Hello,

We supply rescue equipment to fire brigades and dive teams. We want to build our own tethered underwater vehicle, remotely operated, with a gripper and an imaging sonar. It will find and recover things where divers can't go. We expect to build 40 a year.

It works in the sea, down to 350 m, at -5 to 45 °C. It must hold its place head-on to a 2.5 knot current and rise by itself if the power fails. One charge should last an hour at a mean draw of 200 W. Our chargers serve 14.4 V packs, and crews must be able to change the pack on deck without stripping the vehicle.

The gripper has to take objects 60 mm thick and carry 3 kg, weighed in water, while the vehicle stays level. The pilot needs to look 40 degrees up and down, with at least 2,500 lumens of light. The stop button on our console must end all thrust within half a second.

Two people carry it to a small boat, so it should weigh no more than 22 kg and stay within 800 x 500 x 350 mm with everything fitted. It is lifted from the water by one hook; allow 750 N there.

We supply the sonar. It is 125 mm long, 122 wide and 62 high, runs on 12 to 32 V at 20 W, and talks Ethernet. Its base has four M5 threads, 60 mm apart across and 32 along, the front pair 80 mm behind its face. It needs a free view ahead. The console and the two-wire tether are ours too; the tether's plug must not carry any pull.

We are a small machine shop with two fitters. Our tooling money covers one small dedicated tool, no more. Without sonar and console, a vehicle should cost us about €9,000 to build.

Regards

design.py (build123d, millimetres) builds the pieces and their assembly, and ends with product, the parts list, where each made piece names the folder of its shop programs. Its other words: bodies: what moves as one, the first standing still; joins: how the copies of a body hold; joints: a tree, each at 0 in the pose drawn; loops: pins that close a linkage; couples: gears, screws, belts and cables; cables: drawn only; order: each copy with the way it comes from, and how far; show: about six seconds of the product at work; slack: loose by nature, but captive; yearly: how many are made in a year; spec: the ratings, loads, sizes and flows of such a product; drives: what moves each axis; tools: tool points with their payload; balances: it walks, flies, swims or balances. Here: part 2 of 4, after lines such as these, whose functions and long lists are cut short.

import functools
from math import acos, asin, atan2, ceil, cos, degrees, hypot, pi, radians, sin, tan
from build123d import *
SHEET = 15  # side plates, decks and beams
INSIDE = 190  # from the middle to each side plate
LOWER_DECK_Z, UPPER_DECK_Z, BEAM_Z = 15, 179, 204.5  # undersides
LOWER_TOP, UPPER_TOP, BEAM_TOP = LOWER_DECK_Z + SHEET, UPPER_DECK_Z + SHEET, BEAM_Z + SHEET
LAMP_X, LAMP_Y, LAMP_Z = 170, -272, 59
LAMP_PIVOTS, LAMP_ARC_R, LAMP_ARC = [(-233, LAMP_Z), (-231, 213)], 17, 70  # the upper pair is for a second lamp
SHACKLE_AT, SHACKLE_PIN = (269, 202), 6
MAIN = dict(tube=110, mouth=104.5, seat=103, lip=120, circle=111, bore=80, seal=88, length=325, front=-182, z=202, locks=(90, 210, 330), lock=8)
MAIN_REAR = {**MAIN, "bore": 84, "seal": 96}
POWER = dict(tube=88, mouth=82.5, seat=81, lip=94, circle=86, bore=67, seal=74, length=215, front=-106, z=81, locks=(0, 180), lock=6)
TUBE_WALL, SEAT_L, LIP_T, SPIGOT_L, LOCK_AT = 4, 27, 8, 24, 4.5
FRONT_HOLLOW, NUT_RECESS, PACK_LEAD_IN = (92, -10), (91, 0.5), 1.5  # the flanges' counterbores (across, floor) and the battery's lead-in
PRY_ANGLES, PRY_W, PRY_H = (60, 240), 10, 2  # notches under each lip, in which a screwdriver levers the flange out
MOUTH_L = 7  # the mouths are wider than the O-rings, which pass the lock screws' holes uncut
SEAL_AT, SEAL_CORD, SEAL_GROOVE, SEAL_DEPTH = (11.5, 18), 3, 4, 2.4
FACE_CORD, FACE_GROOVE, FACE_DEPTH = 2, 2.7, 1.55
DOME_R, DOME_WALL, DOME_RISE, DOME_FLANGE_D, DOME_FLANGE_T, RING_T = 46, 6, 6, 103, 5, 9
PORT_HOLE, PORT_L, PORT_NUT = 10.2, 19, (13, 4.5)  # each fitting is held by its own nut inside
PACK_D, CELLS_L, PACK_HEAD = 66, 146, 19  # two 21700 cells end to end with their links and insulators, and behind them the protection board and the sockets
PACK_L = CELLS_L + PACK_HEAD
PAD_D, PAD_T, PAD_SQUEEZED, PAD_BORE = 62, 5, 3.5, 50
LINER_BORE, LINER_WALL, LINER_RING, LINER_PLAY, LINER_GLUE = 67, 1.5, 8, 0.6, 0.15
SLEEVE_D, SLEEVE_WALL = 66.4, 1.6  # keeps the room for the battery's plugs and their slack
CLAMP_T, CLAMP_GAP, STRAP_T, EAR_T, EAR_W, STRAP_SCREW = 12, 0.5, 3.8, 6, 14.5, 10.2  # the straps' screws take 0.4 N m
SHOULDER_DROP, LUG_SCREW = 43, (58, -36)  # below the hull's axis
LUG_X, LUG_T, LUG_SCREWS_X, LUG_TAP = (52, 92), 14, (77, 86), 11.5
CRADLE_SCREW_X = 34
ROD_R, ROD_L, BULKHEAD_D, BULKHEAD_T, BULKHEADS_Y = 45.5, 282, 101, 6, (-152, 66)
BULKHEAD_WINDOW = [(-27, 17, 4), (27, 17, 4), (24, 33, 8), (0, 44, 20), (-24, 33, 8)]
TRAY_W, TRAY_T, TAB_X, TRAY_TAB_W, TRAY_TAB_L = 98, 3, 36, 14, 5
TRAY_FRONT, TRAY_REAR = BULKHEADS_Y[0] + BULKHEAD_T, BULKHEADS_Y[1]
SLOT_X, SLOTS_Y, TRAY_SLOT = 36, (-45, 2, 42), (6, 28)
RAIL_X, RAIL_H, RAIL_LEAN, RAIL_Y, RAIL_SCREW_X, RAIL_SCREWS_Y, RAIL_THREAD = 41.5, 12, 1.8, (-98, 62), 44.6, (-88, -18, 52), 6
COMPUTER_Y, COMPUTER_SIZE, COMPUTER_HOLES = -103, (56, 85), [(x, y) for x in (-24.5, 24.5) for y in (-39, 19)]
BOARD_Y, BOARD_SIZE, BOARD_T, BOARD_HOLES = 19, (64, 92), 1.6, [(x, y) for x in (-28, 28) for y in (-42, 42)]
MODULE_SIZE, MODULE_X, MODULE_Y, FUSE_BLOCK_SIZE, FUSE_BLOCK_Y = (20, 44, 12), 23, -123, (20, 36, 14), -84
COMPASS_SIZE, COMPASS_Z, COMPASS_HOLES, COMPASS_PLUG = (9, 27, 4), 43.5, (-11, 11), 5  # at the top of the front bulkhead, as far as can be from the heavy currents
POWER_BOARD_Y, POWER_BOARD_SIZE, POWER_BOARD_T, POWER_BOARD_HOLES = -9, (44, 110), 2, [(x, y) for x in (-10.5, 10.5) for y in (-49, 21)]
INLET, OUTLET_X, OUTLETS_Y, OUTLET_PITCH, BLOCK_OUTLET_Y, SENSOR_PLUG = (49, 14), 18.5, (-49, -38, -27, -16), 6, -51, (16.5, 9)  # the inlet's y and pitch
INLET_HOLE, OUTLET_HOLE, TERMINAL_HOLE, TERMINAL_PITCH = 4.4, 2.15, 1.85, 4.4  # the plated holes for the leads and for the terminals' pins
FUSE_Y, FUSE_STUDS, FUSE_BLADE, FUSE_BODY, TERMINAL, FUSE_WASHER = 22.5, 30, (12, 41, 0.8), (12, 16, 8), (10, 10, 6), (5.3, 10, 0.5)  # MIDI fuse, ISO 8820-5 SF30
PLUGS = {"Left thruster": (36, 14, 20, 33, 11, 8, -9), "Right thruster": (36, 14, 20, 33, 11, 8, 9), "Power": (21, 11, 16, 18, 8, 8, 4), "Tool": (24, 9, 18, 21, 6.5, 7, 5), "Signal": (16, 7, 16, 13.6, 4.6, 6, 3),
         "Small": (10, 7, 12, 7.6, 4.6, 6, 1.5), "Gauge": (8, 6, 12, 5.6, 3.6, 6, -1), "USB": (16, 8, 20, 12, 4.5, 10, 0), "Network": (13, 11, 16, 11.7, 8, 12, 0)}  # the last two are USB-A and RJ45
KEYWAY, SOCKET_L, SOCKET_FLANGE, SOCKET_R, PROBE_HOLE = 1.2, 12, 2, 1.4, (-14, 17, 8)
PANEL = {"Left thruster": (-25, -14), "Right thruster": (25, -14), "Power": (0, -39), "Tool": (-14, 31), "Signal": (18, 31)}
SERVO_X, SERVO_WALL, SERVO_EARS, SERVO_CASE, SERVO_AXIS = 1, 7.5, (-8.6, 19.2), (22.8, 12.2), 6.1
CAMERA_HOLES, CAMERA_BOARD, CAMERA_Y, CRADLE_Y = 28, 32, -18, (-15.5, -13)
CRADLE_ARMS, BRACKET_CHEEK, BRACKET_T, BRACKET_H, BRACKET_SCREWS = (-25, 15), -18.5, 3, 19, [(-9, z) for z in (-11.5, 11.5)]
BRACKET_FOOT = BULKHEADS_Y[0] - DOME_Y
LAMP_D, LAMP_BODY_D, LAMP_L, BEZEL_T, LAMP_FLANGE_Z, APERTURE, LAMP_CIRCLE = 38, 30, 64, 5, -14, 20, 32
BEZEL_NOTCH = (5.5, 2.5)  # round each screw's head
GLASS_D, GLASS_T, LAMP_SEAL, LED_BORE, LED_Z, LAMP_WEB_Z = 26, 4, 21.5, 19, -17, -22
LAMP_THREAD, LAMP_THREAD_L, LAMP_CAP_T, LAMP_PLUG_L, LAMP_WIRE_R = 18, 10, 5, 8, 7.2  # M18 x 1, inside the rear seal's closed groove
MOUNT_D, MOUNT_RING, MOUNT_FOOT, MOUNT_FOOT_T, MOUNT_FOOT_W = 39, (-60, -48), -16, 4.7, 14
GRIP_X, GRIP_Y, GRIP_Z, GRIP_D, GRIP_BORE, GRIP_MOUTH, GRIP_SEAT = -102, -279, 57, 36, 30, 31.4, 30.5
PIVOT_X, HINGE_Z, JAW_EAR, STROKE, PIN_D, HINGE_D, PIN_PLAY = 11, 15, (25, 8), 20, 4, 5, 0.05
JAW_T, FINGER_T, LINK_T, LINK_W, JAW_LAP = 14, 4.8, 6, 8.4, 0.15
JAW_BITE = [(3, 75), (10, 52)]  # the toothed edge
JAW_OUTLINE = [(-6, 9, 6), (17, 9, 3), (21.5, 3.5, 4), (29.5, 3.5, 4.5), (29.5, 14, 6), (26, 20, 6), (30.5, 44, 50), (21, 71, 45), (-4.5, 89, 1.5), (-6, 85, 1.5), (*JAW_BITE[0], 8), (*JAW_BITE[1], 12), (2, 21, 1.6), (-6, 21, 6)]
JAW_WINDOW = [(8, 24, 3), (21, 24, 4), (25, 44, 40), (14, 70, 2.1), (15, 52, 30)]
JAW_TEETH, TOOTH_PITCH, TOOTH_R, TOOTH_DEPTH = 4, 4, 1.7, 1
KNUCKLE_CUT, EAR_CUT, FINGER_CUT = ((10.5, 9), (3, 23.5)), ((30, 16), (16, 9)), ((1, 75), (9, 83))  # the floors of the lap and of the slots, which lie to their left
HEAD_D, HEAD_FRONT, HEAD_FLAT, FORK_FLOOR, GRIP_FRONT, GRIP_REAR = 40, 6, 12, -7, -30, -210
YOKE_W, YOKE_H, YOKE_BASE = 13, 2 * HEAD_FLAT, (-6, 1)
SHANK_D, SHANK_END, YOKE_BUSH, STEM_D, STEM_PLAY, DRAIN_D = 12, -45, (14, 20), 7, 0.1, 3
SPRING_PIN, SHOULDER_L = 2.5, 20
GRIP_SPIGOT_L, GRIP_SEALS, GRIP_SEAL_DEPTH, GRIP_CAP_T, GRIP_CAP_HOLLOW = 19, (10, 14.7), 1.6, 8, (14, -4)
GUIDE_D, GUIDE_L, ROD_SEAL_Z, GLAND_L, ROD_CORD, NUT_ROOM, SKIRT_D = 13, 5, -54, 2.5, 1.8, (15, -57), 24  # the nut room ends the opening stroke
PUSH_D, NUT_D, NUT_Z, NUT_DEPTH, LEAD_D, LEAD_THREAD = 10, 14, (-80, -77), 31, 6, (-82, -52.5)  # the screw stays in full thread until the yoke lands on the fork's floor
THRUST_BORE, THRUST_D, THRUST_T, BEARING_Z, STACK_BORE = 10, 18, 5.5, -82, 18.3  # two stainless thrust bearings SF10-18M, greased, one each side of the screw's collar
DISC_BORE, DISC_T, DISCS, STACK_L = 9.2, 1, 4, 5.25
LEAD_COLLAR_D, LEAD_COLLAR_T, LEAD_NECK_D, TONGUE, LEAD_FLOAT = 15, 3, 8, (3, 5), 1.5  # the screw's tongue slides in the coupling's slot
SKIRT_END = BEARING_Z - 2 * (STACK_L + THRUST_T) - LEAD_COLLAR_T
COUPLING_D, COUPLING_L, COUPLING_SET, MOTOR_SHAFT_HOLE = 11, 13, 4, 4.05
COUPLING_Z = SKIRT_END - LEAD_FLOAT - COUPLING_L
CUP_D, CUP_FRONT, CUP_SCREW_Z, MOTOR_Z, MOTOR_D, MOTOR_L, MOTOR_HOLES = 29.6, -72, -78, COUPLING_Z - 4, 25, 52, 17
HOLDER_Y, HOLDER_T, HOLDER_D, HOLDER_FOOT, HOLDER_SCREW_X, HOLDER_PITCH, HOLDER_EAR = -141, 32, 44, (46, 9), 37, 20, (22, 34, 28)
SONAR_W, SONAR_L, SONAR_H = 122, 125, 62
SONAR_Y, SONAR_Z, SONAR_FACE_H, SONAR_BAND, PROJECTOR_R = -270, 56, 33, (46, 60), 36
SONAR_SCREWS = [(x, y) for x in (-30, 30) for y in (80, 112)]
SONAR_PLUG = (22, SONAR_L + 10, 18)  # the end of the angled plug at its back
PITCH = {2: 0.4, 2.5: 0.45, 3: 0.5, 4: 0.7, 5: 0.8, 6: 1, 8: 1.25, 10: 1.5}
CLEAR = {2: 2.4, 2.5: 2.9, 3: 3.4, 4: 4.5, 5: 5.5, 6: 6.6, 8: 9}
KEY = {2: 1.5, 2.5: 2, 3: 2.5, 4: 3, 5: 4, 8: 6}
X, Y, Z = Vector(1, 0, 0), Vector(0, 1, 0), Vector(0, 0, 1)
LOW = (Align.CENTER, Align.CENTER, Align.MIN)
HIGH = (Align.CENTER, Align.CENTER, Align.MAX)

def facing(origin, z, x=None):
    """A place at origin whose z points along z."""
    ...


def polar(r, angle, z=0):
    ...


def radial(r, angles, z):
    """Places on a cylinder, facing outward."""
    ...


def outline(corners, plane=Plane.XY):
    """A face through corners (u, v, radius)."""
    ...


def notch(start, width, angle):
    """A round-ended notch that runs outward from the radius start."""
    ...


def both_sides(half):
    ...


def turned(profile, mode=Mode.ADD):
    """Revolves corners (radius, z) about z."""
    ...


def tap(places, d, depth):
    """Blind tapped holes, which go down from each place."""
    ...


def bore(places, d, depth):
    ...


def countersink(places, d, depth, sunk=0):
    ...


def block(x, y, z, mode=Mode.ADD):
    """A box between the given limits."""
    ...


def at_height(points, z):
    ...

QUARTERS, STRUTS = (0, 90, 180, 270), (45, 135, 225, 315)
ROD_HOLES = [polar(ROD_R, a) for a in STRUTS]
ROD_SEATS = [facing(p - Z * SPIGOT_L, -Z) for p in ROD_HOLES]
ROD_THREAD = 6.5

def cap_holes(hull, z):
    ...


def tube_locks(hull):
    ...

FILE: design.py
def seal_tube(outside, inside, mouth, seat, length, seat_length):
    """The profile of a tube with a mouth, a 20 degree lead-in and a seal seat at each end."""
    end = [(inside / 2, seat_length + 1), (seat / 2, seat_length), (seat / 2, MOUTH_L + (mouth - seat) / 2 / tan(radians(20))), (mouth / 2, MOUTH_L), (mouth / 2, 0.4), (mouth / 2 + 0.4, 0), (outside / 2 - 0.4, 0), (outside / 2, 0.4)]
    return [*end, *((r, length - z) for r, z in reversed(end))]


def make_hull_tube(hull):
    with BuildPart() as tube:
        turned(seal_tube(hull["tube"], hull["tube"] - 2 * TUBE_WALL, hull["mouth"], hull["seat"], hull["length"], SEAT_L))
        bore(tube_locks(hull), CLEAR[3], TUBE_WALL + 1)
    return tube.part


def spigot(mouth, seat, length, seals, width, depth):
    """The flank of a spigot with its O-ring grooves, from the shoulder at z = 0 down."""
    r, floor, step = seat / 2 - 0.05, seat / 2 - depth, (mouth - seat) / 2
    grooves = [c for z in seals for c in ((r, -z + width / 2), (floor, -z + width / 2), (floor, -z - width / 2), (r, -z - width / 2))]
    return [(r + step, 0), (r + step, step - MOUTH_L), (r, -MOUTH_L), *grooves, (r, -length + 0.8), (r - 0.8, -length)]


def flange_locks(hull):
    return radial(hull["mouth"] / 2, hull["locks"], -LOCK_AT)


def lock_thread(hull):
    return hull["lock"] - (hull["tube"] - hull["mouth"]) / 2 + 0.8


def pry_notches(hull):
    """Each begins just outside the spigot, over the tube's end."""
    return [notch(hull["mouth"] / 2 + 0.4, PRY_W, a) for a in PRY_ANGLES]


def flange_profile(hull):
    r, lip = hull["bore"] / 2, hull["lip"] / 2
    if hull is POWER:
        inside = [(r + PACK_LEAD_IN, -SPIGOT_L), (r, PACK_LEAD_IN - SPIGOT_L), (r, LIP_T - PACK_LEAD_IN), (r + PACK_LEAD_IN, LIP_T)]
    elif hull is MAIN_REAR:
        inside = [(r + 0.5, -SPIGOT_L), (r, 0.5 - SPIGOT_L), (r, NUT_RECESS[1]), (NUT_RECESS[0] / 2, NUT_RECESS[1]), (NUT_RECESS[0] / 2, LIP_T)]
    else:
        inside = [(FRONT_HOLLOW[0] / 2, -SPIGOT_L), (FRONT_HOLLOW[0] / 2, FRONT_HOLLOW[1]), (r, FRONT_HOLLOW[1]), (r, LIP_T)]
    return [(lip - 0.5, LIP_T), (lip, LIP_T - 0.5), (lip, 0), *spigot(hull["mouth"], hull["seat"], SPIGOT_L, SEAL_AT, SEAL_GROOVE, SEAL_DEPTH), *inside]


def make_flange(hull):
    """The lip stands on z = 0, the spigot points to -z."""
    with BuildPart() as flange:
        turned(flange_profile(hull))
        with BuildSketch(Plane.XY.offset(LIP_T)):
            Circle((hull["seal"] + FACE_CORD + FACE_GROOVE) / 2)
            Circle((hull["seal"] + FACE_CORD - FACE_GROOVE) / 2, mode=Mode.SUBTRACT)
        extrude(amount=-FACE_DEPTH, mode=Mode.SUBTRACT)
        extrude(pry_notches(hull), PRY_H, mode=Mode.SUBTRACT)
        bore(cap_holes(hull, LIP_T), 3, LIP_T)  # tapped M3
        tap(flange_locks(hull), 3, lock_thread(hull))
        if hull is MAIN_REAR:
            tap(ROD_SEATS, 3, ROD_THREAD + 0.8)
    return flange.part


def make_cap(hull, thickness, ports=()):
    with BuildPart() as cap:
        Cylinder(hull["lip"] / 2, thickness, align=LOW)
        chamfer(cap.edges().filter_by(GeomType.CIRCLE), 0.5)
        bore(cap_holes(hull, thickness), CLEAR[3], thickness)
        if ports:
            bore(at_height(ports, thickness), PORT_HOLE, thickness)  # for M10 fittings
    return cap.part


def make_dome():
    inner = DOME_R - DOME_WALL
    with BuildPart() as dome:
        with BuildSketch(Plane.XZ):
            with BuildLine():
                CenterArc((0, DOME_RISE), DOME_R, 0, 90)
                CenterArc((0, DOME_RISE), inner, 0, 90)
                Line((0, DOME_RISE + inner), (0, DOME_RISE + DOME_R))
                Polyline((inner, DOME_RISE), (inner, 0), (DOME_FLANGE_D / 2, 0), (DOME_FLANGE_D / 2, DOME_FLANGE_T), (DOME_R, DOME_FLANGE_T), (DOME_R, DOME_RISE))
            make_face()
        revolve(axis=Axis.Z)
    return dome.part


def make_dome_ring():
    """It stops 0.2 short of the flange, so that it bears on the dome."""
    outer, hole, recess = MAIN["lip"] / 2, DOME_R + 0.5, DOME_FLANGE_D / 2 + 0.5
    with BuildPart() as ring:
        turned([(recess, 0.2), (outer, 0.2), (outer, RING_T - 1), (outer - 1, RING_T), (hole + 1, RING_T), (hole, RING_T - 1), (hole, DOME_FLANGE_T), (recess, DOME_FLANGE_T)])
        bore(cap_holes(MAIN, RING_T), CLEAR[3], RING_T)
    return ring.part


def strap_screws(hull, y):
    return [facing((s * (hull["tube"] / 2 + STRAP_SCREW), y, 0), Y) for s in (-1, 1)]


def make_strap(hull):
    """The hull's axis is z; y is up."""
    r = hull["tube"] / 2
    with BuildPart() as strap:
        with BuildSketch() as shape:
            Circle(r + STRAP_T)
            with Locations((0, CLAMP_GAP / 2)):
                Rectangle(2 * (r + EAR_W), 2 * EAR_T)
            Circle(r, mode=Mode.SUBTRACT)
            with Locations((0, CLAMP_GAP / 2)):
                Rectangle(4 * r, 2 * r, align=(Align.CENTER, Align.MIN), mode=Mode.INTERSECT)
            fillet([v for v in shape.vertices() if v.Y > EAR_T and abs(v.X) < r + STRAP_T], 3.2)
        extrude(amount=CLAMP_T / 2, both=True)
        bore(strap_screws(hull, CLAMP_GAP / 2 + EAR_T), CLEAR[4], EAR_T)
    return strap.part


CRADLE_THREAD = 11


def make_main_cradle():
    r, top = MAIN["tube"] / 2, -CLAMP_GAP / 2
    with BuildPart() as cradle:
        with BuildSketch() as shape:
            add(outline(both_sides([(r + EAR_W, top), (r + EAR_W, -22, 3), (r + 9, -28, 4.5), (r + 9, -SHOULDER_DROP, 5), (43, -SHOULDER_DROP, 6), (25, -r - 6.5, 50)])))
            Circle(r, mode=Mode.SUBTRACT)
        extrude(amount=CLAMP_T / 2, both=True)
        bore([Pos(s * LUG_SCREW[0], LUG_SCREW[1], CLAMP_T / 2) for s in (-1, 1)], CLEAR[4], CLAMP_T)
        tap(strap_screws(MAIN, top), 4, CRADLE_THREAD)
    return cradle.part


CRADLE_FOOT = LOWER_TOP - POWER["z"]
CRADLE_FEET = [facing((s * CRADLE_SCREW_X, CRADLE_FOOT, 0), -Y) for s in (-1, 1)]


def make_power_cradle():
    r, top = POWER["tube"] / 2, -CLAMP_GAP / 2
    with BuildPart() as cradle:
        with BuildSketch():
            add(outline(both_sides([(r + EAR_W, top), (r + EAR_W, -17, 5), (r - 2, -33, 10), (r - 2, CRADLE_FOOT)])))
            Circle(r, mode=Mode.SUBTRACT)
        extrude(amount=CLAMP_T / 2, both=True)
        tap(strap_screws(POWER, top), 4, CRADLE_THREAD)
        tap(CRADLE_FEET, 5, CRADLE_THREAD + 0.5)
    return cradle.part


LUG_H = UPPER_DECK_Z - MAIN["z"] + SHOULDER_DROP
LUG_THREAD = [facing((LUG_SCREW[0], LUG_T / 2, LUG_SCREW[1] + MAIN["z"] - UPPER_DECK_Z), Y)]


def make_lug():
    """Its top, which bears on the deck, is z = 0."""
    with BuildPart() as lug:
        block(LUG_X, (-LUG_T / 2, LUG_T / 2), (-LUG_H, 0))
        fillet(lug.edges().filter_by(Axis.Y).group_by(Axis.Z)[0], 3)
        tap([Pos(x, 0) for x in LUG_SCREWS_X], 4, LUG_TAP)
        bore(LUG_THREAD, 4, LUG_T)  # tapped M4
    return lug.part


# ================================================================ tray and camera
def tray_disc():
    """What both ends of the tray have: slots for its tabs, and holes for the rods."""
    with BuildPart() as disc:
        with BuildSketch():
            Circle(BULKHEAD_D / 2)
            with Locations((-TAB_X, 0), (TAB_X, 0)):
                SlotOverall(TRAY_TAB_W + 2.4, TRAY_T + 0.3, mode=Mode.SUBTRACT)
        extrude(amount=BULKHEAD_T)
        bore([Pos(p + Z * BULKHEAD_T) for p in ROD_HOLES], CLEAR[3], BULKHEAD_T)
    return disc.part


COMPASS_PILOTS = [facing((x, COMPASS_Z, 0), -Z) for x in COMPASS_HOLES]


def make_bulkhead():
    with BuildPart() as disc:
        add(tray_disc())
        extrude([outline([(x, s * y, r) for x, y, r in BULKHEAD_WINDOW]) for s in (-1, 1)], BULKHEAD_T, mode=Mode.SUBTRACT)
        bore(at_height(BRACKET_SCREWS, BULKHEAD_T), 3, BULKHEAD_T)  # tapped M3
        bore(COMPASS_PILOTS, SMALL_PILOT, BULKHEAD_T)
    return disc.part


def make_plug_panel():
    with BuildPart() as panel:
        add(tray_disc())
        with BuildSketch():
            for kind, place in PANEL.items():
                with Locations(place):
                    RectangleRounded(PLUGS[kind][0] + 0.2, PLUGS[kind][1] + 0.2, SOCKET_R + 0.1)
        extrude(amount=BULKHEAD_T, mode=Mode.SUBTRACT)
        bore([Pos(*PROBE_HOLE[:2], BULKHEAD_T)], PROBE_HOLE[2], BULKHEAD_T)
    return panel.part


def plug_nose(kind):
    """It reaches down from z = 0."""
    w, h, length, key = PLUGS[kind][3:]
    keyway = [(key + s * KEYWAY / 2, h / 2 - depth) for s, depth in ((1, 0), (1, KEYWAY), (-1, KEYWAY), (-1, 0))] if key else []
    return Solid.extrude(outline([(-w / 2, -h / 2), (w / 2, -h / 2), (w / 2, h / 2), *keyway, (-w / 2, h / 2)]), Z * -length)


def make_plug(kind):
    """The shoulder is z = 0."""
    with BuildPart() as plug:
        with BuildSketch():
            RectangleRounded(*PLUGS[kind][:2], SOCKET_R)
        extrude(amount=PLUGS[kind][2])
        add(plug_nose(kind))
    return plug.part


def make_panel_socket(kind):
    """The mouth is z = 0."""
    with BuildPart() as shell:
        for grow, length in ((0, SOCKET_L), (2, SOCKET_FLANGE)):
            with BuildSketch():
                RectangleRounded(PLUGS[kind][0] + grow, PLUGS[kind][1] + grow, SOCKET_R)
            extrude(amount=-length)
        add(plug_nose(kind), mode=Mode.SUBTRACT)
    return shell.part


STANDOFFS = [(x, COMPUTER_Y + y) for x, y in COMPUTER_HOLES] + [(x, BOARD_Y + y) for x, y in BOARD_HOLES]
PILLARS = [(x, POWER_BOARD_Y + y) for x, y in POWER_BOARD_HOLES]
RAIL_SCREWS = [(s * RAIL_SCREW_X, y) for s in (-1, 1) for y in RAIL_SCREWS_Y]


def make_tray():
    with BuildPart() as tray:
        with BuildSketch():
            with Locations((0, (TRAY_FRONT + TRAY_REAR) / 2)):
                RectangleRounded(TRAY_W, TRAY_REAR - TRAY_FRONT, 3)
                with Locations((-TAB_X, 0), (TAB_X, 0)):
                    Rectangle(TRAY_TAB_W, TRAY_REAR - TRAY_FRONT + 2 * TRAY_TAB_L)
            with Locations(*[(s * SLOT_X, y) for s in (-1, 1) for y in SLOTS_Y]):
                SlotOverall(TRAY_SLOT[1], TRAY_SLOT[0], rotation=90, mode=Mode.SUBTRACT)
        extrude(amount=TRAY_T)
        bore(at_height(STANDOFFS + PILLARS, TRAY_T), 2.5, TRAY_T)  # tapped M2.5
        bore(at_height(RAIL_SCREWS, TRAY_T), CLEAR[2.5], TRAY_T)
    return tray.part


RAIL_L, RAIL_MIDDLE = RAIL_Y[1] - RAIL_Y[0], sum(RAIL_Y) / 2
RAIL_SECTION = [(RAIL_X, 0), (TRAY_W / 2, 0), (TRAY_W / 2 - RAIL_LEAN, RAIL_H), (RAIL_X, RAIL_H)]
RAIL_THREADS = [facing((RAIL_SCREW_X, y - RAIL_MIDDLE, 0), -Z) for y in RAIL_SCREWS_Y]
RAIL_FLANK = facing(((TRAY_W - RAIL_LEAN) / 2, 0, RAIL_H / 2), (RAIL_H, 0, RAIL_LEAN), Y)


def make_heat_rail():
    with BuildPart() as rail:
        extrude(outline(RAIL_SECTION, Plane.XZ), RAIL_L / 2, both=True)
        tap(RAIL_THREADS, 2.5, RAIL_THREAD)
    return rail.part


def make_gap_pad(size):
    with BuildPart() as pad:
        Box(*size, align=LOW)
    return pad.part


def bare_board(size, thickness, holes):
    with BuildPart() as board:
        with BuildSketch():
            RectangleRounded(*size, 3)
        extrude(amount=thickness)
        bore(at_height(holes, thickness), 2.7, thickness)
    return board.part


def make_routing_board():
    return bare_board(BOARD_SIZE, BOARD_T, BOARD_HOLES)


FUSE_TERMINALS = [(0, FUSE_Y + s * FUSE_STUDS / 2) for s in (1, -1)]
TERMINAL_PINS = [(i * TERMINAL_PITCH, j * TERMINAL_PITCH) for i in (-1, 0, 1) for j in (-1, 0, 1)]
OUTLETS = [(s * OUTLET_X, OUTLETS_Y[k]) for s in (-1, 1) for k in (0, 3, 1, 2)]  # each speed controller's; its two leads run side by side


def make_power_board():
    with BuildPart() as board:
        add(bare_board(POWER_BOARD_SIZE, POWER_BOARD_T, POWER_BOARD_HOLES))
        for d, points in ((INLET_HOLE, [(s * INLET[1] / 2, INLET[0]) for s in (-1, 1)]), (TERMINAL_HOLE, [(x + i, y + j) for x, y in FUSE_TERMINALS for i, j in TERMINAL_PINS]),
                          (OUTLET_HOLE, [*((x, y + s * OUTLET_PITCH / 2) for x, y in OUTLETS for s in (-1, 1)), *((s * OUTLET_PITCH / 2, BLOCK_OUTLET_Y) for s in (-1, 1))])):
            bore(at_height(points, POWER_BOARD_T), d, POWER_BOARD_T)
    return board.part


SERVO_SEATS = [facing((SERVO_X, y, 0), X) for y in SERVO_EARS]
CAMERA_SEATS = [facing((sx * CAMERA_HOLES / 2, CAMERA_Y, sz * CAMERA_HOLES / 2), -Y) for sx in (-1, 1) for sz in (-1, 1)]
SMALL_PILOT, TILT_PIN = 1.7, 3


def make_camera_bracket():
    """The tilt axis is x."""
    with BuildPart() as bracket:
        for x, front, wall in ((SERVO_X - SERVO_WALL, -11.5, SERVO_WALL), (BRACKET_CHEEK, -6, BRACKET_T)):
            extrude(outline([(front, -BRACKET_H / 2, 6), (BRACKET_FOOT, -BRACKET_H / 2), (BRACKET_FOOT, BRACKET_H / 2), (front, BRACKET_H / 2, 6)], Plane.YZ.offset(x)), wall)
        block((BRACKET_CHEEK, SERVO_X), (BRACKET_FOOT - 4, BRACKET_FOOT), (-16, 16))
        block((BRACKET_CHEEK, SERVO_X), (24, 27), (-6, 6))
        block((SERVO_X - SERVO_WALL, SERVO_X), (-SERVO_AXIS - 0.25, SERVO_CASE[0] - SERVO_AXIS + 0.25), (-SERVO_CASE[1] / 2 - 0.25, SERVO_CASE[1] / 2 + 0.25), Mode.SUBTRACT)
        bore(SERVO_SEATS, SMALL_PILOT, SERVO_WALL)
        bore([facing((BRACKET_CHEEK, 0, 0), -X)], TILT_PIN + 0.3, BRACKET_T)
        bore([facing((x, BRACKET_FOOT, z), Y) for x, z in BRACKET_SCREWS], CLEAR[3], 4)
    return bracket.part


SPLINE_D, SPLINE_TOP = 4.8, SERVO_X + 13.8


def make_camera_cradle():
    with BuildPart() as cradle:
        half = CAMERA_BOARD / 2 + 1
        block((CRADLE_ARMS[0], CRADLE_ARMS[1] + BRACKET_T), CRADLE_Y, (-half, half))
        for x in CRADLE_ARMS:
            extrude(outline([(CRADLE_Y[1], -9), (6, -5.5, 4.5), (6, 5.5, 4.5), (CRADLE_Y[1], 9)], Plane.YZ.offset(x)), BRACKET_T)
        with Locations(facing((CRADLE_ARMS[1], 0, 0), X)):
            Cylinder(4.5, 2.7, align=HIGH)
        with Locations(*CAMERA_SEATS):
            Cylinder(2.6, CRADLE_Y[0] - CAMERA_Y, align=HIGH)
        bore(CAMERA_SEATS, SMALL_PILOT, CRADLE_Y[1] - CAMERA_Y)
        bore([facing((SPLINE_TOP, 0, 0), X)], SPLINE_D - 0.08, 3)  # the servo's spline bites into it, and its screw clamps it
        bore([facing((CRADLE_ARMS[1] + BRACKET_T, 0, 0), X)], CLEAR[2], 4)
        bore([facing((CRADLE_ARMS[0], 0, 0), -X)], TILT_PIN + 0.2, BRACKET_T)  # the pin is bonded in
    return cradle.part


def make_servo():
    """A micro servo; the underside of its ears is z = 0."""
    middle = SERVO_AXIS - SERVO_CASE[0] / 2
    with BuildPart() as servo:
        block((SERVO_AXIS - SERVO_CASE[0], SERVO_AXIS), (-SERVO_CASE[1] / 2, SERVO_CASE[1] / 2), (-15.9, 6.8))
        with BuildSketch():
            with Locations((middle, 0)):
                RectangleRounded(32.3, SERVO_CASE[1], 1)
        extrude(amount=2.5)
        with Locations((0, 0, 6.8)):
            Cylinder(5.8, 4, align=LOW)
            with Locations((-6.6, 0)):
                Cylinder(2.8, 4, align=LOW)
        bore([Pos(-y, 0, 2.5) for y in SERVO_EARS], 2.3, 2.5)
        bore([Pos(0, 0, 10.8)], SPLINE_D + 0.1, 4)
    return servo.part


def make_servo_output():
    with BuildPart() as output:
        turned([(0, 6.9), (SPLINE_D / 2, 6.9), (SPLINE_D / 2, 13.8), (1, 13.8), (1, 9), (0, 9)])
    return output.part


def make_camera():
    """The board's back is z = 0; the lens looks along z."""
    with BuildPart() as camera:
        Box(CAMERA_BOARD, CAMERA_BOARD, BOARD_T, align=LOW)
        Box(17, 17, 6, align=LOW)
        turned([(0, 6), (7.5, 6), (7.5, 11), (6, 11), (6, 13), (7, 13), (7, 18), (5.5, 18), (3.5, 16.5), (0, 17.2)])
        with Locations((0, 0, BOARD_T)):
            with GridLocations(CAMERA_HOLES, CAMERA_HOLES, 2, 2):
                Hole(1.2)
    return camera.part


NETWORK_SOCKET, USB_SOCKET = (facing((x, COMPUTER_SIZE[1] / 2, BOARD_T + z), Y, X) for x, z in ((-18, 7), (1, 11.5)))


def make_computer():
    """An 85 x 56 computer with its inertial board."""
    w, l = COMPUTER_SIZE
    with BuildPart() as computer:
        with BuildSketch():
            RectangleRounded(w, l, 3)
        extrude(amount=BOARD_T)
        for x, width, height in ((-18, 16, 13.5), (1, 13, 15.5), (19, 13, 15.5)):  # network and USB sockets
            block((x - width / 2, x + width / 2), (l / 2 - 18, l / 2), (BOARD_T, BOARD_T + height))
        block((-27, -22), (-35, 15), (BOARD_T, 10))  # 40-pin header
        block((-27, 12), (-35, 15), (10, 10 + BOARD_T))
        block((-8, 7), (-20, -5), (BOARD_T, 8))  # processor and its heat sink
        block((-6, 0), (-12, -6), (10 + BOARD_T, 13))
        add([NETWORK_SOCKET * plug_nose("Network"), USB_SOCKET * plug_nose("USB")], mode=Mode.SUBTRACT)
        bore(at_height(COMPUTER_HOLES, BOARD_T), 2.7, BOARD_T)
    return computer.part


def make_module(size):
    """A board with a heat plate or shield, and a plug at each end."""
    w, l, h = size
    with BuildPart() as module:
        Box(w, l, 3, align=LOW)
        Box(w - 3, l - 14, h - 1.5, align=LOW)
        with GridLocations(0, l - 5, 1, 2):
            Box(w - 5, 5, h, align=LOW)
    return module.part


def make_sensor(size, plug_at, holes=()):
    """A small board with its chip or sponge, and its plug."""
    w, l, h = size
    with BuildPart() as sensor:
        Box(w, l, BOARD_T, align=LOW)
        Box(3, 3, BOARD_T + 1, align=LOW)
        with Locations((0, plug_at)):
            Box(w - 1, 4, h, align=LOW)
        for y in holes:
            bore([Pos(0, y, BOARD_T)], CLEAR[2], BOARD_T)
    return sensor.part


def make_fuse_terminal():
    """A brass block on nine solder pins, so that the fuse's screw squeezes no laminate; the pins are left off"""
    with BuildPart() as terminal:
        Box(*TERMINAL, align=LOW)
        Hole(5 / 2)  # tapped M5
    return terminal.part


def make_main_fuse():
    """The underside of its blade is z = 0."""
    with BuildPart() as fuse:
        with BuildSketch():
            RectangleRounded(*FUSE_BLADE[:2], 3)
        extrude(amount=FUSE_BLADE[2])
        with Locations((0, 0, FUSE_BLADE[2] / 2)):
            Box(*FUSE_BODY)
        bore([Pos(0, s * FUSE_STUDS / 2, FUSE_BLADE[2]) for s in (-1, 1)], CLEAR[5], FUSE_BLADE[2])
    return fuse.part


def make_fuse_block():
    """Four mini blade fuses, 10.9 x 3.8, stand side by side in it."""
    with BuildPart() as holder:
        Box(*FUSE_BLOCK_SIZE, align=LOW)
        with Locations((0, 0, FUSE_BLOCK_SIZE[2])):
            with GridLocations(0, 7, 1, 4):
                Box(10.9, 3.8, 9, align=LOW)
    return holder.part


PACK_SOCKETS = {"Power": Pos(0, -13.5, PACK_L), "Small": Pos(-11, 9, PACK_L), "Gauge": Pos(11, 9, PACK_L)}

def make_battery():
    """Two rings of six cells, and a head with the protection board. Its sockets give the power, take the switch and the charger, and report current, charge and heat."""
    with BuildPart() as pack:
        Cylinder(PACK_D / 2, PACK_L, align=LOW)
        fillet(pack.edges().filter_by(GeomType.CIRCLE), 1)
        add([place * plug_nose(kind) for kind, place in PACK_SOCKETS.items()], mode=Mode.SUBTRACT)
    return pack.part


def make_battery_pad():
    with BuildPart() as pad:
        Cylinder(PAD_D / 2, PAD_T, align=LOW)
        Hole(PAD_BORE / 2)
    return pad.part


LINER_L = POWER["length"] - 2 * SPIGOT_L - LINER_PLAY
SLEEVE_L = POWER["length"] + 2 * LIP_T - PACK_L - 2 * PAD_SQUEEZED
LINER_D, LINER_RING_D, LINER_RING_Z = LINER_BORE + 2 * LINER_WALL, POWER["tube"] - 2 * (TUBE_WALL + LINER_GLUE), 42


def make_battery_liner():
    """It carries the pack in line with both flanges' bores, and leads its heat into the tube."""
    r, outside, ring, inner, outer = LINER_BORE / 2, LINER_D / 2, LINER_RING_D / 2, LINER_RING_Z - LINER_RING / 2, LINER_RING_Z + LINER_RING / 2
    half = [(outside, inner), (ring, inner), (ring, outer - 0.5), (ring - 0.5, outer), (outside, outer), (outside, LINER_L / 2), (r + 0.8, LINER_L / 2), (r, LINER_L / 2 - 2)]
    with BuildPart() as liner:
        turned([*half, *((x, -z) for x, z in reversed(half))])
    return liner.part


def make_battery_sleeve():
    """The face that takes the pad is z = 0."""
    with BuildPart() as sleeve:
        Cylinder(SLEEVE_D / 2, SLEEVE_L, align=LOW)
        chamfer(sleeve.edges().group_by(Axis.Z)[0], 0.6)
        bore([Pos(0, 0, SLEEVE_L)], SLEEVE_D - 2 * SLEEVE_WALL, SLEEVE_L - 2)
        Hole(PAD_BORE / 2)
    return sleeve.part


def make_port_fitting(kind):
    """An M10 x 1.5 bulkhead fitting with its O-ring; its shoulder is z = 0. kind: cable hole, top diameter, height."""
    hole, top, height = kind
    with BuildPart() as fitting:
        with BuildSketch():
            RegularPolygon(7, 6, major_radius=False)
        extrude(amount=7)
        turned([(0, -PORT_L), (4.3, -PORT_L), (5, 0.7 - PORT_L), (5, 7), (top / 2, 7), (top / 2, height - 1), (top / 2 - 1, height), (0, height)])
        if hole:
            Hole(hole / 2)
    return fitting.part


THICK_PORT, THIN_PORT, WET_SOCKET, VENT, RELIEF_VALVE, DEPTH_SENSOR, SWITCH = (6.6, 13, 19), (4.6, 12, 17), (0, 14, 26), (0, 12, 15), (0, 13, 18), (0, 9, 9), (0, 14, 20)


# ================================================================ lamp
LAMP_SCREWS = [polar(LAMP_CIRCLE / 2, a) for a in STRUTS]
GLASS_Z, BEZEL_THREAD = -BEZEL_T - GLASS_T, 6.3
LAMP_WIRES = [(s * LAMP_WIRE_R, 0) for s in (-1, 1)]


def make_lamp_body():
    r, cavity = LAMP_BODY_D / 2, LAMP_THREAD / 2 - 0.5
    with BuildPart() as body:
        turned([(0, LED_Z), (LED_BORE / 2, LED_Z), (LED_BORE / 2, GLASS_Z), (GLASS_D / 2 + 0.3, GLASS_Z), (GLASS_D / 2 + 0.3, -BEZEL_T), (LAMP_D / 2, -BEZEL_T), (LAMP_D / 2, LAMP_FLANGE_Z + 1), (LAMP_D / 2 - 1, LAMP_FLANGE_Z),
                (r, LAMP_FLANGE_Z), (r, -LAMP_L), (LAMP_THREAD / 2, -LAMP_L), (LAMP_THREAD / 2, -LAMP_L + LAMP_THREAD_L),
                (cavity, -LAMP_L + LAMP_THREAD_L), (cavity, LAMP_WEB_Z), (0, LAMP_WEB_Z)])
        with BuildSketch(Plane.XY.offset(GLASS_Z), Plane.XY.offset(FACE_DEPTH - LAMP_L)):  # a closed groove for the window's seal, and one for the cap's
            Circle((LAMP_SEAL + FACE_CORD + FACE_GROOVE) / 2)
            Circle((LAMP_SEAL + FACE_CORD - FACE_GROOVE) / 2, mode=Mode.SUBTRACT)
        extrude(amount=-FACE_DEPTH, mode=Mode.SUBTRACT)
        tap([Pos(p - Z * BEZEL_T) for p in LAMP_SCREWS], 2.5, BEZEL_THREAD)
        bore(at_height(LAMP_WIRES, LED_Z), 2.5, LED_Z - LAMP_WEB_Z)
    return body.part


BEZEL_PROFILE = [(APERTURE / 2, -BEZEL_T), (LAMP_D / 2, -BEZEL_T), (LAMP_D / 2, -0.6), (LAMP_D / 2 - 0.6, 0), (APERTURE / 2 + 2, 0), (APERTURE / 2, -BEZEL_T + 1)]
BEZEL_SEATS = [Pos(p - Z * BEZEL_NOTCH[1]) for p in LAMP_SCREWS]


def bezel_notches():
    return [notch((LAMP_CIRCLE - BEZEL_NOTCH[0]) / 2, BEZEL_NOTCH[0], a) for a in STRUTS]


def make_bezel():
    with BuildPart() as bezel:
        turned(BEZEL_PROFILE)
        extrude(bezel_notches(), -BEZEL_NOTCH[1], mode=Mode.SUBTRACT)
        bore(BEZEL_SEATS, CLEAR[2.5], BEZEL_T)
    return bezel.part


def make_lamp_cap():
    """The shoulder is z = 0; the thread points to +z."""
    r = LAMP_THREAD / 2
    with BuildPart() as cap:
        turned([(5, -LAMP_CAP_T), (LAMP_BODY_D / 2 - 1, -LAMP_CAP_T), (LAMP_BODY_D / 2, 1 - LAMP_CAP_T), (LAMP_BODY_D / 2, 0), (r - 0.7, 0), (r - 0.7, 2), (r, 2), (r, LAMP_PLUG_L - 0.7), (r - 0.7, LAMP_PLUG_L), (5, LAMP_PLUG_L)])
    return cap.part


LED_T = 1.6


def make_reflector():
    top, foot = GLASS_Z - 0.2, LED_Z + LED_T
    with BuildPart() as reflector:
        turned([(4, foot), (5.5, foot), (LED_BORE / 2 - 0.1, top - 1.5), (LED_BORE / 2 - 0.1, top), (LED_BORE / 2 - 1, top), (4, foot + 0.6)])
    return reflector.part


def make_led():
    with BuildPart() as led:
        Cylinder(LED_BORE / 2 - 0.3, LED_T, align=LOW)
        Box(5, 5, LED_T + 1, align=LOW)
        with Locations((0, 0, LED_T + 0.6)):
            Cylinder(2.2, 1.6, align=LOW)
        bore(at_height(LAMP_WIRES, LED_T), 2.5, LED_T)
    return led.part


def make_disc(d, t):
    with BuildPart() as disc:
        Cylinder(d / 2, t, align=LOW)
    return disc.part


MOUNT_X = INSIDE - LAMP_X
MOUNT_SCREWS = [facing((MOUNT_X - MOUNT_FOOT_T, 0, LAMP_Y - y), -X) for y in (LAMP_PIVOTS[0][0], LAMP_PIVOTS[0][0] - LAMP_ARC_R)]
MOUNT_SET = radial(MOUNT_D / 2, [180], sum(MOUNT_RING) / 2)


def make_lamp_mount():
    corner = Vector(MOUNT_X, MOUNT_FOOT_W / 2)
    tangent = polar(MOUNT_D / 2, degrees(atan2(corner.Y, corner.X) + acos(MOUNT_D / 2 / corner.length)))
    with BuildPart() as mount:
        with BuildSketch(Plane.XY.offset(MOUNT_RING[0])):
            Circle(MOUNT_D / 2)
            add(outline([(0, 0), (tangent.X, -tangent.Y), (corner.X, -corner.Y), (corner.X, corner.Y), (tangent.X, tangent.Y)]))
            Circle(LAMP_BODY_D / 2 + 0.05, mode=Mode.SUBTRACT)
        extrude(amount=MOUNT_RING[1] - MOUNT_RING[0])
        block((MOUNT_X - MOUNT_FOOT_T, MOUNT_X), (-MOUNT_FOOT_W / 2, MOUNT_FOOT_W / 2), (MOUNT_RING[1], MOUNT_FOOT))
        countersink(MOUNT_SCREWS, 4, MOUNT_FOOT_T)
        bore(MOUNT_SET, 4, 6)  # tapped M4
    return mount.part


# ================================================================ gripper
PIVOTS = [facing((s * PIVOT_X, HEAD_FLAT, 0), Y) for s in (-1, 1)]
FORK, LINK_SLOT = JAW_T / 2 + 0.2, LINK_T / 2 + 0.15
SIDES = (0, 180)
GRIP_LOCK, GRIP_LOCK_THREAD = 4.5, 4.8
LINK_L, JAW_ARM = hypot(JAW_EAR[0] - PIVOT_X, JAW_EAR[1]), hypot(JAW_EAR[0], JAW_EAR[1] - HINGE_Z)


def linkage(stroke):
    """How far a jaw's arm and its link stand out from the axis, in degrees."""
    reach, lean = hypot(PIVOT_X, HINGE_Z + stroke), degrees(atan2(PIVOT_X, HINGE_Z + stroke))
    at_hinge, at_pivot = (degrees(acos((a ** 2 + reach ** 2 - b ** 2) / (2 * a * reach))) for a, b in ((JAW_ARM, LINK_L), (LINK_L, JAW_ARM)))
    return at_hinge + lean, at_pivot - lean


JAW_ANGLE, LINK_ANGLE = (ceil(10 * (shut - wide)) / 10 for shut, wide in zip(linkage(0), linkage(STROKE)))


def grip_spigot(z):
    return [(r, z + dz) for r, dz in spigot(GRIP_MOUTH, GRIP_SEAT, GRIP_SPIGOT_L, GRIP_SEALS, FACE_GROOVE, GRIP_SEAL_DEPTH)]


BUSH_SEAT = FORK_FLOOR - YOKE_BUSH[1]
HEAD_PROFILE = [(YOKE_BUSH[0] / 2 + 0.3, HEAD_FRONT), (HEAD_D / 2 - 2, HEAD_FRONT), (HEAD_D / 2, HEAD_FRONT - 4), (HEAD_D / 2, GRIP_FRONT + 6), (GRIP_D / 2, GRIP_FRONT), *grip_spigot(GRIP_FRONT), (SKIRT_D / 2 - 0.025, GRIP_FRONT - GRIP_SPIGOT_L),
                (SKIRT_D / 2 - 0.025, SKIRT_END + 0.5), (SKIRT_D / 2 - 0.525, SKIRT_END), (STACK_BORE / 2 + 0.5, SKIRT_END), (STACK_BORE / 2, SKIRT_END + 0.5), (STACK_BORE / 2, BEARING_Z), (NUT_ROOM[0] / 2, BEARING_Z),
                (NUT_ROOM[0] / 2, NUT_ROOM[1]), (PUSH_D / 2 + 0.1, NUT_ROOM[1]), (PUSH_D / 2 + 0.1, ROD_SEAL_Z), (GUIDE_D / 2, ROD_SEAL_Z), (GUIDE_D / 2, BUSH_SEAT - 0.6), (GUIDE_D / 2 + 0.2, BUSH_SEAT), (YOKE_BUSH[0] / 2, BUSH_SEAT),
                (YOKE_BUSH[0] / 2, FORK_FLOOR - 0.3), (YOKE_BUSH[0] / 2 + 0.3, FORK_FLOOR)]
HEAD_LOCKS, CAP_LOCKS = (radial(GRIP_MOUTH / 2, SIDES, z - GRIP_LOCK) for z in (GRIP_FRONT, 0))
SKIRT_HOLES = radial(SKIRT_D / 2, (90, 270), CUP_SCREW_Z)
HEAD_DRAIN = radial(GRIP_MOUTH / 2, [270], GRIP_FRONT - GRIP_LOCK)  # the water between the two bushes comes and goes through head and tube


def make_gripper_head():
    r = HEAD_D / 2
    with BuildPart() as head:
        turned(HEAD_PROFILE)
        block((-r, r), (-LINK_SLOT, LINK_SLOT), (FORK_FLOOR, HEAD_FRONT), Mode.SUBTRACT)
        block((-YOKE_W / 2 - 0.2, YOKE_W / 2 + 0.2), (-r, r), (FORK_FLOOR, HEAD_FRONT), Mode.SUBTRACT)
        for s in (-1, 1):
            block((-r, r), (s * HEAD_FLAT, s * r), (FORK_FLOOR, HEAD_FRONT), Mode.SUBTRACT)
        bore(PIVOTS, PIN_D + PIN_PLAY, SHOULDER_L)
        bore(PIVOTS, 3, 2 * HEAD_FLAT)  # tapped M3
        tap(HEAD_LOCKS, 3, GRIP_LOCK_THREAD)
        bore(SKIRT_HOLES, 3, 6)  # tapped M3
        bore(HEAD_DRAIN, DRAIN_D, GRIP_MOUTH / 2)
    return head.part


GRIP_TUBE_L = GRIP_FRONT - GRIP_REAR
SINK = 0.35  # countersunk heads lie this far under a round face
GRIP_TUBE_LOCKS = radial(GRIP_D / 2 - SINK, SIDES, GRIP_LOCK) + radial(GRIP_D / 2 - SINK, SIDES, GRIP_TUBE_L - GRIP_LOCK)
TUBE_DRAIN = radial(GRIP_D / 2, [270], GRIP_TUBE_L - GRIP_LOCK)


def make_gripper_tube():
    with BuildPart() as tube:
        turned(seal_tube(GRIP_D, GRIP_BORE, GRIP_MOUTH, GRIP_SEAT, GRIP_TUBE_L, GRIP_SPIGOT_L + 1))
        countersink(GRIP_TUBE_LOCKS, 3, 4, SINK)
        bore(TUBE_DRAIN, DRAIN_D, 4)
    return tube.part


def make_gripper_cap():
    """The shoulder is z = 0; the spigot points to -z."""
    with BuildPart() as cap:
        turned([(5, GRIP_CAP_T), (GRIP_D / 2 - 1.5, GRIP_CAP_T), (GRIP_D / 2, GRIP_CAP_T - 1.5), (GRIP_D / 2, 0), *grip_spigot(0), (GRIP_CAP_HOLLOW[0] / 2, -GRIP_SPIGOT_L), (GRIP_CAP_HOLLOW[0] / 2, GRIP_CAP_HOLLOW[1]), (5, GRIP_CAP_HOLLOW[1])])
        tap(CAP_LOCKS, 3, GRIP_LOCK_THREAD)
    return cap.part


MOTOR_SCREWS = [Pos(s * MOTOR_HOLES / 2, 0, SKIRT_END) for s in (-1, 1)]
CUP_SCREWS = radial(CUP_D / 2 - SINK, (90, 270), CUP_SCREW_Z)
CUP_WINDOW = radial(CUP_D / 2, [90], COUPLING_Z + COUPLING_SET)
MOTOR_SINK, MOTOR_PILOT, HUB_ROOM, HUB_FLOOR = 6.5, 7, COUPLING_D + 0.8, COUPLING_Z - 1


def make_motor_cup():
    with BuildPart() as cup:
        turned([(SKIRT_D / 2 + 0.4, CUP_FRONT), (CUP_D / 2, CUP_FRONT), (CUP_D / 2, MOTOR_Z), (MOTOR_PILOT / 2, MOTOR_Z), (MOTOR_PILOT / 2, HUB_FLOOR), (HUB_ROOM / 2, HUB_FLOOR), (HUB_ROOM / 2, SKIRT_END),
                (SKIRT_D / 2, SKIRT_END), (SKIRT_D / 2, CUP_FRONT - 0.4)])
        bore(MOTOR_SCREWS, 6, MOTOR_SINK)
        bore(MOTOR_SCREWS, CLEAR[3], SKIRT_END - MOTOR_Z)
        countersink(CUP_SCREWS, 3, 4, SINK)
        bore(CUP_WINDOW, 4, 11)  # reaches the coupling's set screw
    return cup.part


ROD_PIN_Z = sum(YOKE_BASE) / 2
ROD_PIN, STEM_END = facing((0, STEM_D / 2, ROD_PIN_Z), Y), SHANK_END - 0.3
_rod, _stem = PUSH_D / 2 - 0.02, (STEM_D - STEM_PLAY) / 2
ROD_PROFILE = [(0, YOKE_BASE[1]), (_stem - 0.4, YOKE_BASE[1]), (_stem, YOKE_BASE[1] - 0.4), (_stem, STEM_END), (_rod - 0.4, STEM_END), (_rod, STEM_END - 1.1), (_rod, NUT_Z[1]), (NUT_D / 2, NUT_Z[1]), (NUT_D / 2, NUT_Z[0]), (0, NUT_Z[0])]


def make_push_rod():
    """Its stem goes up the yoke's shank; a cross pin through the end drives the yoke, and keeps the rod from turning with the lead screw."""
    with BuildPart() as rod:
        turned(ROD_PROFILE)
        tap([facing((0, 0, NUT_Z[0]), -Z)], LEAD_D, NUT_DEPTH)
        bore([ROD_PIN], SPRING_PIN, STEM_D)
    return rod.part


COLLAR_FRONT = BEARING_Z - STACK_L - THRUST_T
COLLAR_REAR = COLLAR_FRONT - LEAD_COLLAR_T
LEAD_PITCH, LEAD_RELIEF, LEAD_END, JOURNAL_L = PITCH[LEAD_D], 4.7, SKIRT_END - TONGUE[1], THRUST_T - 0.3
_major, _neck, _journal = LEAD_D / 2, LEAD_NECK_D / 2, THRUST_BORE / 2 - 0.01
LEAD_PROFILE = [(0, LEAD_THREAD[1]), (_major - 0.7, LEAD_THREAD[1]), (_major, LEAD_THREAD[1] - 0.7), (_major, LEAD_THREAD[0]), (LEAD_RELIEF / 2, LEAD_THREAD[0]), (LEAD_RELIEF / 2, LEAD_THREAD[0] - 2), (_neck, LEAD_THREAD[0] - 2),
                (_neck, COLLAR_FRONT + JOURNAL_L), (_journal - 0.3, COLLAR_FRONT + JOURNAL_L), (_journal, COLLAR_FRONT + JOURNAL_L - 0.3), (_journal, COLLAR_FRONT), (LEAD_COLLAR_D / 2, COLLAR_FRONT),
                (LEAD_COLLAR_D / 2, COLLAR_REAR), (_journal, COLLAR_REAR), (_journal, COLLAR_REAR - JOURNAL_L + 0.3), (_journal - 0.3, COLLAR_REAR - JOURNAL_L), (_neck, COLLAR_REAR - JOURNAL_L),
                (_neck, LEAD_END + 0.4), (_neck - 0.4, LEAD_END), (0, LEAD_END)]


def make_lead_screw():
    """Its collar takes the thrust both ways."""
    with BuildPart() as screw:
        turned(LEAD_PROFILE)
        for s in (-1, 1):
            block((-LEAD_NECK_D, LEAD_NECK_D), (s * (TONGUE[0] - PIN_PLAY) / 2, s * LEAD_NECK_D), (LEAD_END, SKIRT_END), Mode.SUBTRACT)
    return screw.part


COUPLING_SCREW = radial(COUPLING_D / 2, [90], COUPLING_SET)


def make_coupling():
    """The end toward the motor is z = 0."""
    with BuildPart() as coupling:
        Cylinder(COUPLING_D / 2, COUPLING_L, align=LOW)
        chamfer(coupling.edges().filter_by(GeomType.CIRCLE), 0.3)
        Hole(MOTOR_SHAFT_HOLE / 2)
        block((-COUPLING_D, COUPLING_D), (-TONGUE[0] / 2, TONGUE[0] / 2), (COUPLING_L - TONGUE[1], COUPLING_L), Mode.SUBTRACT)
        bore(COUPLING_SCREW, 3, COUPLING_D / 2)  # tapped M3
    return coupling.part


def make_disc_spring():
    """As it is fitted; the outer rim stands on z = 0."""
    height = STACK_L / DISCS
    with BuildPart() as disc:
        turned([(THRUST_D / 2, 0), (THRUST_D / 2, DISC_T), (DISC_BORE / 2, height), (DISC_BORE / 2, height - DISC_T)])
    return disc.part


YOKE_PIN, YOKE_CROSS = (facing((0, YOKE_H / 2, z), Y, Z) for z in (HINGE_Z, ROD_PIN_Z))
YOKE_FORK_R, YOKE_NOSE = 2, HINGE_Z + YOKE_W / 2
_shank = SHANK_D / 2 - 0.025
SHANK_PROFILE = [(STEM_D / 2, YOKE_BASE[0]), (STEM_D / 2, SHANK_END), (_shank - 0.5, SHANK_END), (_shank, SHANK_END + 1), (_shank, YOKE_BASE[0])]


def make_yoke():
    r = YOKE_W / 2
    with BuildPart() as yoke:
        extrude(outline([(-r, YOKE_BASE[0]), (r, YOKE_BASE[0]), (r, YOKE_NOSE, r), (-r, YOKE_NOSE, r)], Plane.XZ), YOKE_H / 2, both=True)
        extrude(outline(both_sides([(FORK, YOKE_BASE[1], YOKE_FORK_R), (FORK, YOKE_NOSE + 1)]), Plane.YZ), YOKE_W, both=True, mode=Mode.SUBTRACT)
        turned(SHANK_PROFILE)
        bore([Pos(0, 0, YOKE_BASE[1])], STEM_D, YOKE_BASE[1] - YOKE_BASE[0])
        bore([YOKE_PIN], HINGE_D, YOKE_H)
        bore([YOKE_CROSS], SPRING_PIN, YOKE_H)
    return yoke.part


def jaw_cuts(fingers):
    """The line of each lap or slot, and the heights between which it is cut. Two fingers of one jaw straddle the single finger of the other."""
    top, finger = JAW_T / 2, FINGER_T / 2
    tips = [(-finger - 0.2, finger + 0.2)] if fingers == 2 else [(finger, top), (-top, -finger)]
    return [(KNUCKLE_CUT, -JAW_LAP, top), (EAR_CUT, -LINK_SLOT, LINK_SLOT), *((FINGER_CUT, *span) for span in tips)]


def jaw_plan():
    tip, root = map(Vector, JAW_BITE)
    along = (root - tip).normalized()
    with BuildSketch() as plan:
        add(outline(JAW_OUTLINE))
        add(outline(JAW_WINDOW), mode=Mode.SUBTRACT)
        with Locations(*[tip + along * TOOTH_PITCH * (k + 1) + along.cross(Z) * (TOOTH_R - TOOTH_DEPTH) for k in range(JAW_TEETH)]):
            Circle(TOOTH_R, mode=Mode.SUBTRACT)
    return plan.face()


JAW_HINGE, JAW_LINK_PIN = at_height([(0, HINGE_Z), JAW_EAR], JAW_T / 2)


def make_jaw(fingers):
    """Lies flat: y toward the tip. The knuckle takes half the thickness, so that the other jaw, turned over, shares its pin."""
    with BuildPart() as jaw:
        extrude(jaw_plan(), JAW_T / 2, both=True)
        for (a, b), low, high in jaw_cuts(fingers):
            with Locations(facing((*a, low), Z, Vector(b) - Vector(a))):
                Box(4 * JAW_T, 20, high - low, align=(Align.CENTER, Align.MIN, Align.MIN), mode=Mode.SUBTRACT)
        bore([JAW_HINGE], HINGE_D + PIN_PLAY, JAW_T)
        bore([JAW_LINK_PIN], PIN_D, JAW_T)
    return jaw.part


LINK_HOLES = [Pos(x, 0, LINK_T / 2) for x in (0, LINK_L)]


def make_jaw_link():
    with BuildPart() as link:
        with BuildSketch():
            SlotCenterPoint((LINK_L / 2, 0), (LINK_L, 0), LINK_W)
        extrude(amount=LINK_T / 2, both=True)
        bore(LINK_HOLES, PIN_D + PIN_PLAY, LINK_T)
    return link.part


HOLDER_FLOOR = LOWER_TOP - GRIP_Z
HOLDER_FEET = [facing((HOLDER_SCREW_X, HOLDER_FLOOR, s * HOLDER_PITCH / 2), -Y) for s in (-1, 1)]
HOLDER_PINCH = facing((-HOLDER_EAR[0] / 2, HOLDER_EAR[2], 0), -X)
HOLDER_SLIT = 4.4


def clamp_outline():
    r, (ear, top, _), (foot, foot_t) = HOLDER_D / 2, HOLDER_EAR, HOLDER_FOOT
    return outline([(-r, HOLDER_FLOOR, 20), (foot, HOLDER_FLOOR), (foot, HOLDER_FLOOR + foot_t, 2), (r, HOLDER_FLOOR + foot_t, 5.5), *both_sides([(r, 12, 16), (ear / 2, 20, 5.5), (ear / 2, top, 2)])])


def make_gripper_clamp():
    """The gripper's axis is z; y is up."""
    (ear, top, _), foot_t = HOLDER_EAR, HOLDER_FOOT[1]
    with BuildPart() as clamp:
        with BuildSketch():
            add(clamp_outline())
            Circle(GRIP_D / 2, mode=Mode.SUBTRACT)
            Rectangle(HOLDER_SLIT, top, align=(Align.CENTER, Align.MIN), mode=Mode.SUBTRACT)
        extrude(amount=HOLDER_T / 2, both=True)
        bore(HOLDER_FEET, 5, foot_t)  # tapped M5
        bore([HOLDER_PINCH], CLEAR[5], ear / 2)
        bore([HOLDER_PINCH], 5, ear)  # tapped M5
    return clamp.part


def make_gearmotor():
    """The gearbox's face is z = 0."""
    with BuildPart() as motor:
        turned([(2.05, 2.5), (3.48, 2.5), (3.48, 0), (MOTOR_D / 2, 0), (MOTOR_D / 2, -21), (MOTOR_D / 2 - 0.3, -21), (MOTOR_D / 2 - 0.3, -MOTOR_L), (0, -MOTOR_L), (0, -5), (2.05, -5)])
        bore([Pos(s * MOTOR_HOLES / 2, 0) for s in (-1, 1)], 3, 5)
    return motor.part


def make_gearmotor_shaft():
    with BuildPart() as shaft:
        turned([(0, -4.9), (2, -4.9), (2, 12), (0, 12)])
        block((-2, 2), (1.5, 2), (4, 12), Mode.SUBTRACT)
    return shaft.part


def make_ring(inside, outside, length):
    with BuildPart() as ring:
        Cylinder(outside / 2, length, align=LOW)
        Hole(inside / 2)
    return ring.part


def make_shaft_washer():
    """With the balls in their cage; its back is z = 0."""
    with BuildPart() as washer:
        turned([(THRUST_BORE / 2, 0), (THRUST_D / 2 - 0.15, 0), (THRUST_D / 2 - 0.15, THRUST_T - 1.7), (THRUST_BORE / 2, THRUST_T - 1.7)])
    return washer.part


# The gripper's pins are shoulder screws: diameter and length of the shoulder, and of the thread.
SHOULDER_SCREWS = {"Jaw pin, thread lock": (PIN_D, SHOULDER_L, 3, 2 * HEAD_FLAT - SHOULDER_L), "Link pin": (PIN_D, JAW_T, 3, 6), "Jaw hinge pin": (HINGE_D, YOKE_H, 4, 7)}


def make_shoulder_screw(name):
    d, shoulder, thread_d, length = SHOULDER_SCREWS[name]
    head, r = (d + 3) / 2, d / 2 - 0.01
    with BuildPart() as screw:
        turned([(0, 3), (head, 3), (head, 0), (r, 0), (r, -shoulder), (thread_d / 2, -shoulder), (thread_d / 2, -shoulder - length), (0, -shoulder - length)])
        socket(KEY[thread_d], 3, 2)
    return screw.part


def make_thumb_screw():
    with BuildPart() as screw:
        turned([(0, 22), (6, 22), (7, 21), (7, 12), (4.5, 11), (4.5, 0), (2.5, 0), (2.5, -20), (0, -20)])
        with Locations((0, 0, 12)):
            with PolarLocations(7.6, 8):
                Cylinder(1.5, 10, align=LOW, mode=Mode.SUBTRACT)
    return screw.part


# ================================================================ sonar and shackle
def sonar_section(y, half, height):
    """Its flanks lean inward above the receiver."""
    return outline(both_sides([(half, 0, 13), (half, 26, 14), (half - 16, height, 15)]), Plane.XZ.offset(-y))


def sonar_frame(depth):
    """The frame round the receiver's window."""
    with BuildSketch(Plane.XZ.offset(-depth)) as frame:
        with Locations((0, SONAR_FACE_H / 2)):
            RectangleRounded(SONAR_W - 7, SONAR_FACE_H - 5, 12)
            RectangleRounded(SONAR_W - 16, 11, 2, mode=Mode.SUBTRACT)
    return frame.sketch


def make_sonar():
    half, (front, rear), top = SONAR_W / 2 - 0.8, SONAR_BAND, SONAR_H - 0.8
    with BuildPart() as sonar:
        with BuildSketch(Plane.XZ):
            with Locations((0, SONAR_FACE_H / 2)):
                RectangleRounded(2 * half, SONAR_FACE_H, 14)
        extrude(amount=8 - front)  # receiver
        loft([sonar_section(front - 8, half - 1.5, top - 2), sonar_section(front, half, top)], ruled=True)
        extrude(sonar_section(front, SONAR_W / 2, SONAR_H), rear - front, dir=Y)  # the band round its waist
        loft([sonar_section(rear, half, top - 3), sonar_section(SONAR_L, half - 4, top - 14)], ruled=True)
        for r, low, high in ((PROJECTOR_R, SONAR_FACE_H, top - 6), (PROJECTOR_R + 1.5, top - 6, top - 2.5)):  # projector and its visor
            with BuildSketch(Plane.XY.offset(low)):
                with Locations((0, front)):
                    Circle(r)
                    Rectangle(2 * r, r, align=(Align.CENTER, Align.MAX), mode=Mode.INTERSECT)
            extrude(amount=high - low)
        extrude(sonar_frame(0), 2, dir=Y, mode=Mode.SUBTRACT)
        with Locations(facing((0, SONAR_L, SONAR_PLUG[2]), Y)):
            Cylinder(7, 16, align=LOW)
        with Locations(facing(SONAR_PLUG, X)):
            Cylinder(4, SONAR_PLUG[0], align=HIGH)
        bore([facing((x, y, 0), -Z) for x, y in SONAR_SCREWS], 5, 12)
    return sonar.part


def make_sonar_bezel():
    with BuildPart() as bezel:
        extrude(sonar_frame(2), 2.5, dir=-Y)
    return bezel.part


SHACKLE_HALF, SHACKLE_LEG = SHEET / 2 + 4.5, 34


def make_shackle():
    """The pin's axis is z."""
    with BuildPart() as bow:
        with BuildLine(Plane.XZ):
            Line((3.5, -SHACKLE_HALF), (SHACKLE_LEG, -SHACKLE_HALF))
            ThreePointArc((SHACKLE_LEG, -SHACKLE_HALF), (SHACKLE_LEG + SHACKLE_HALF, 0), (SHACKLE_LEG, SHACKLE_HALF))
            Line((SHACKLE_LEG, SHACKLE_HALF), (3.5, SHACKLE_HALF))
        with BuildSketch(Plane.YZ.offset(3.5)):
            with Locations((0, -SHACKLE_HALF)):
                Circle(2.9)
        sweep()
        with Locations((0, 0, -SHACKLE_HALF), (0, 0, SHACKLE_HALF)):
            Cylinder(6.5, 7)
        Hole(SHACKLE_PIN / 2)
    return bow.part
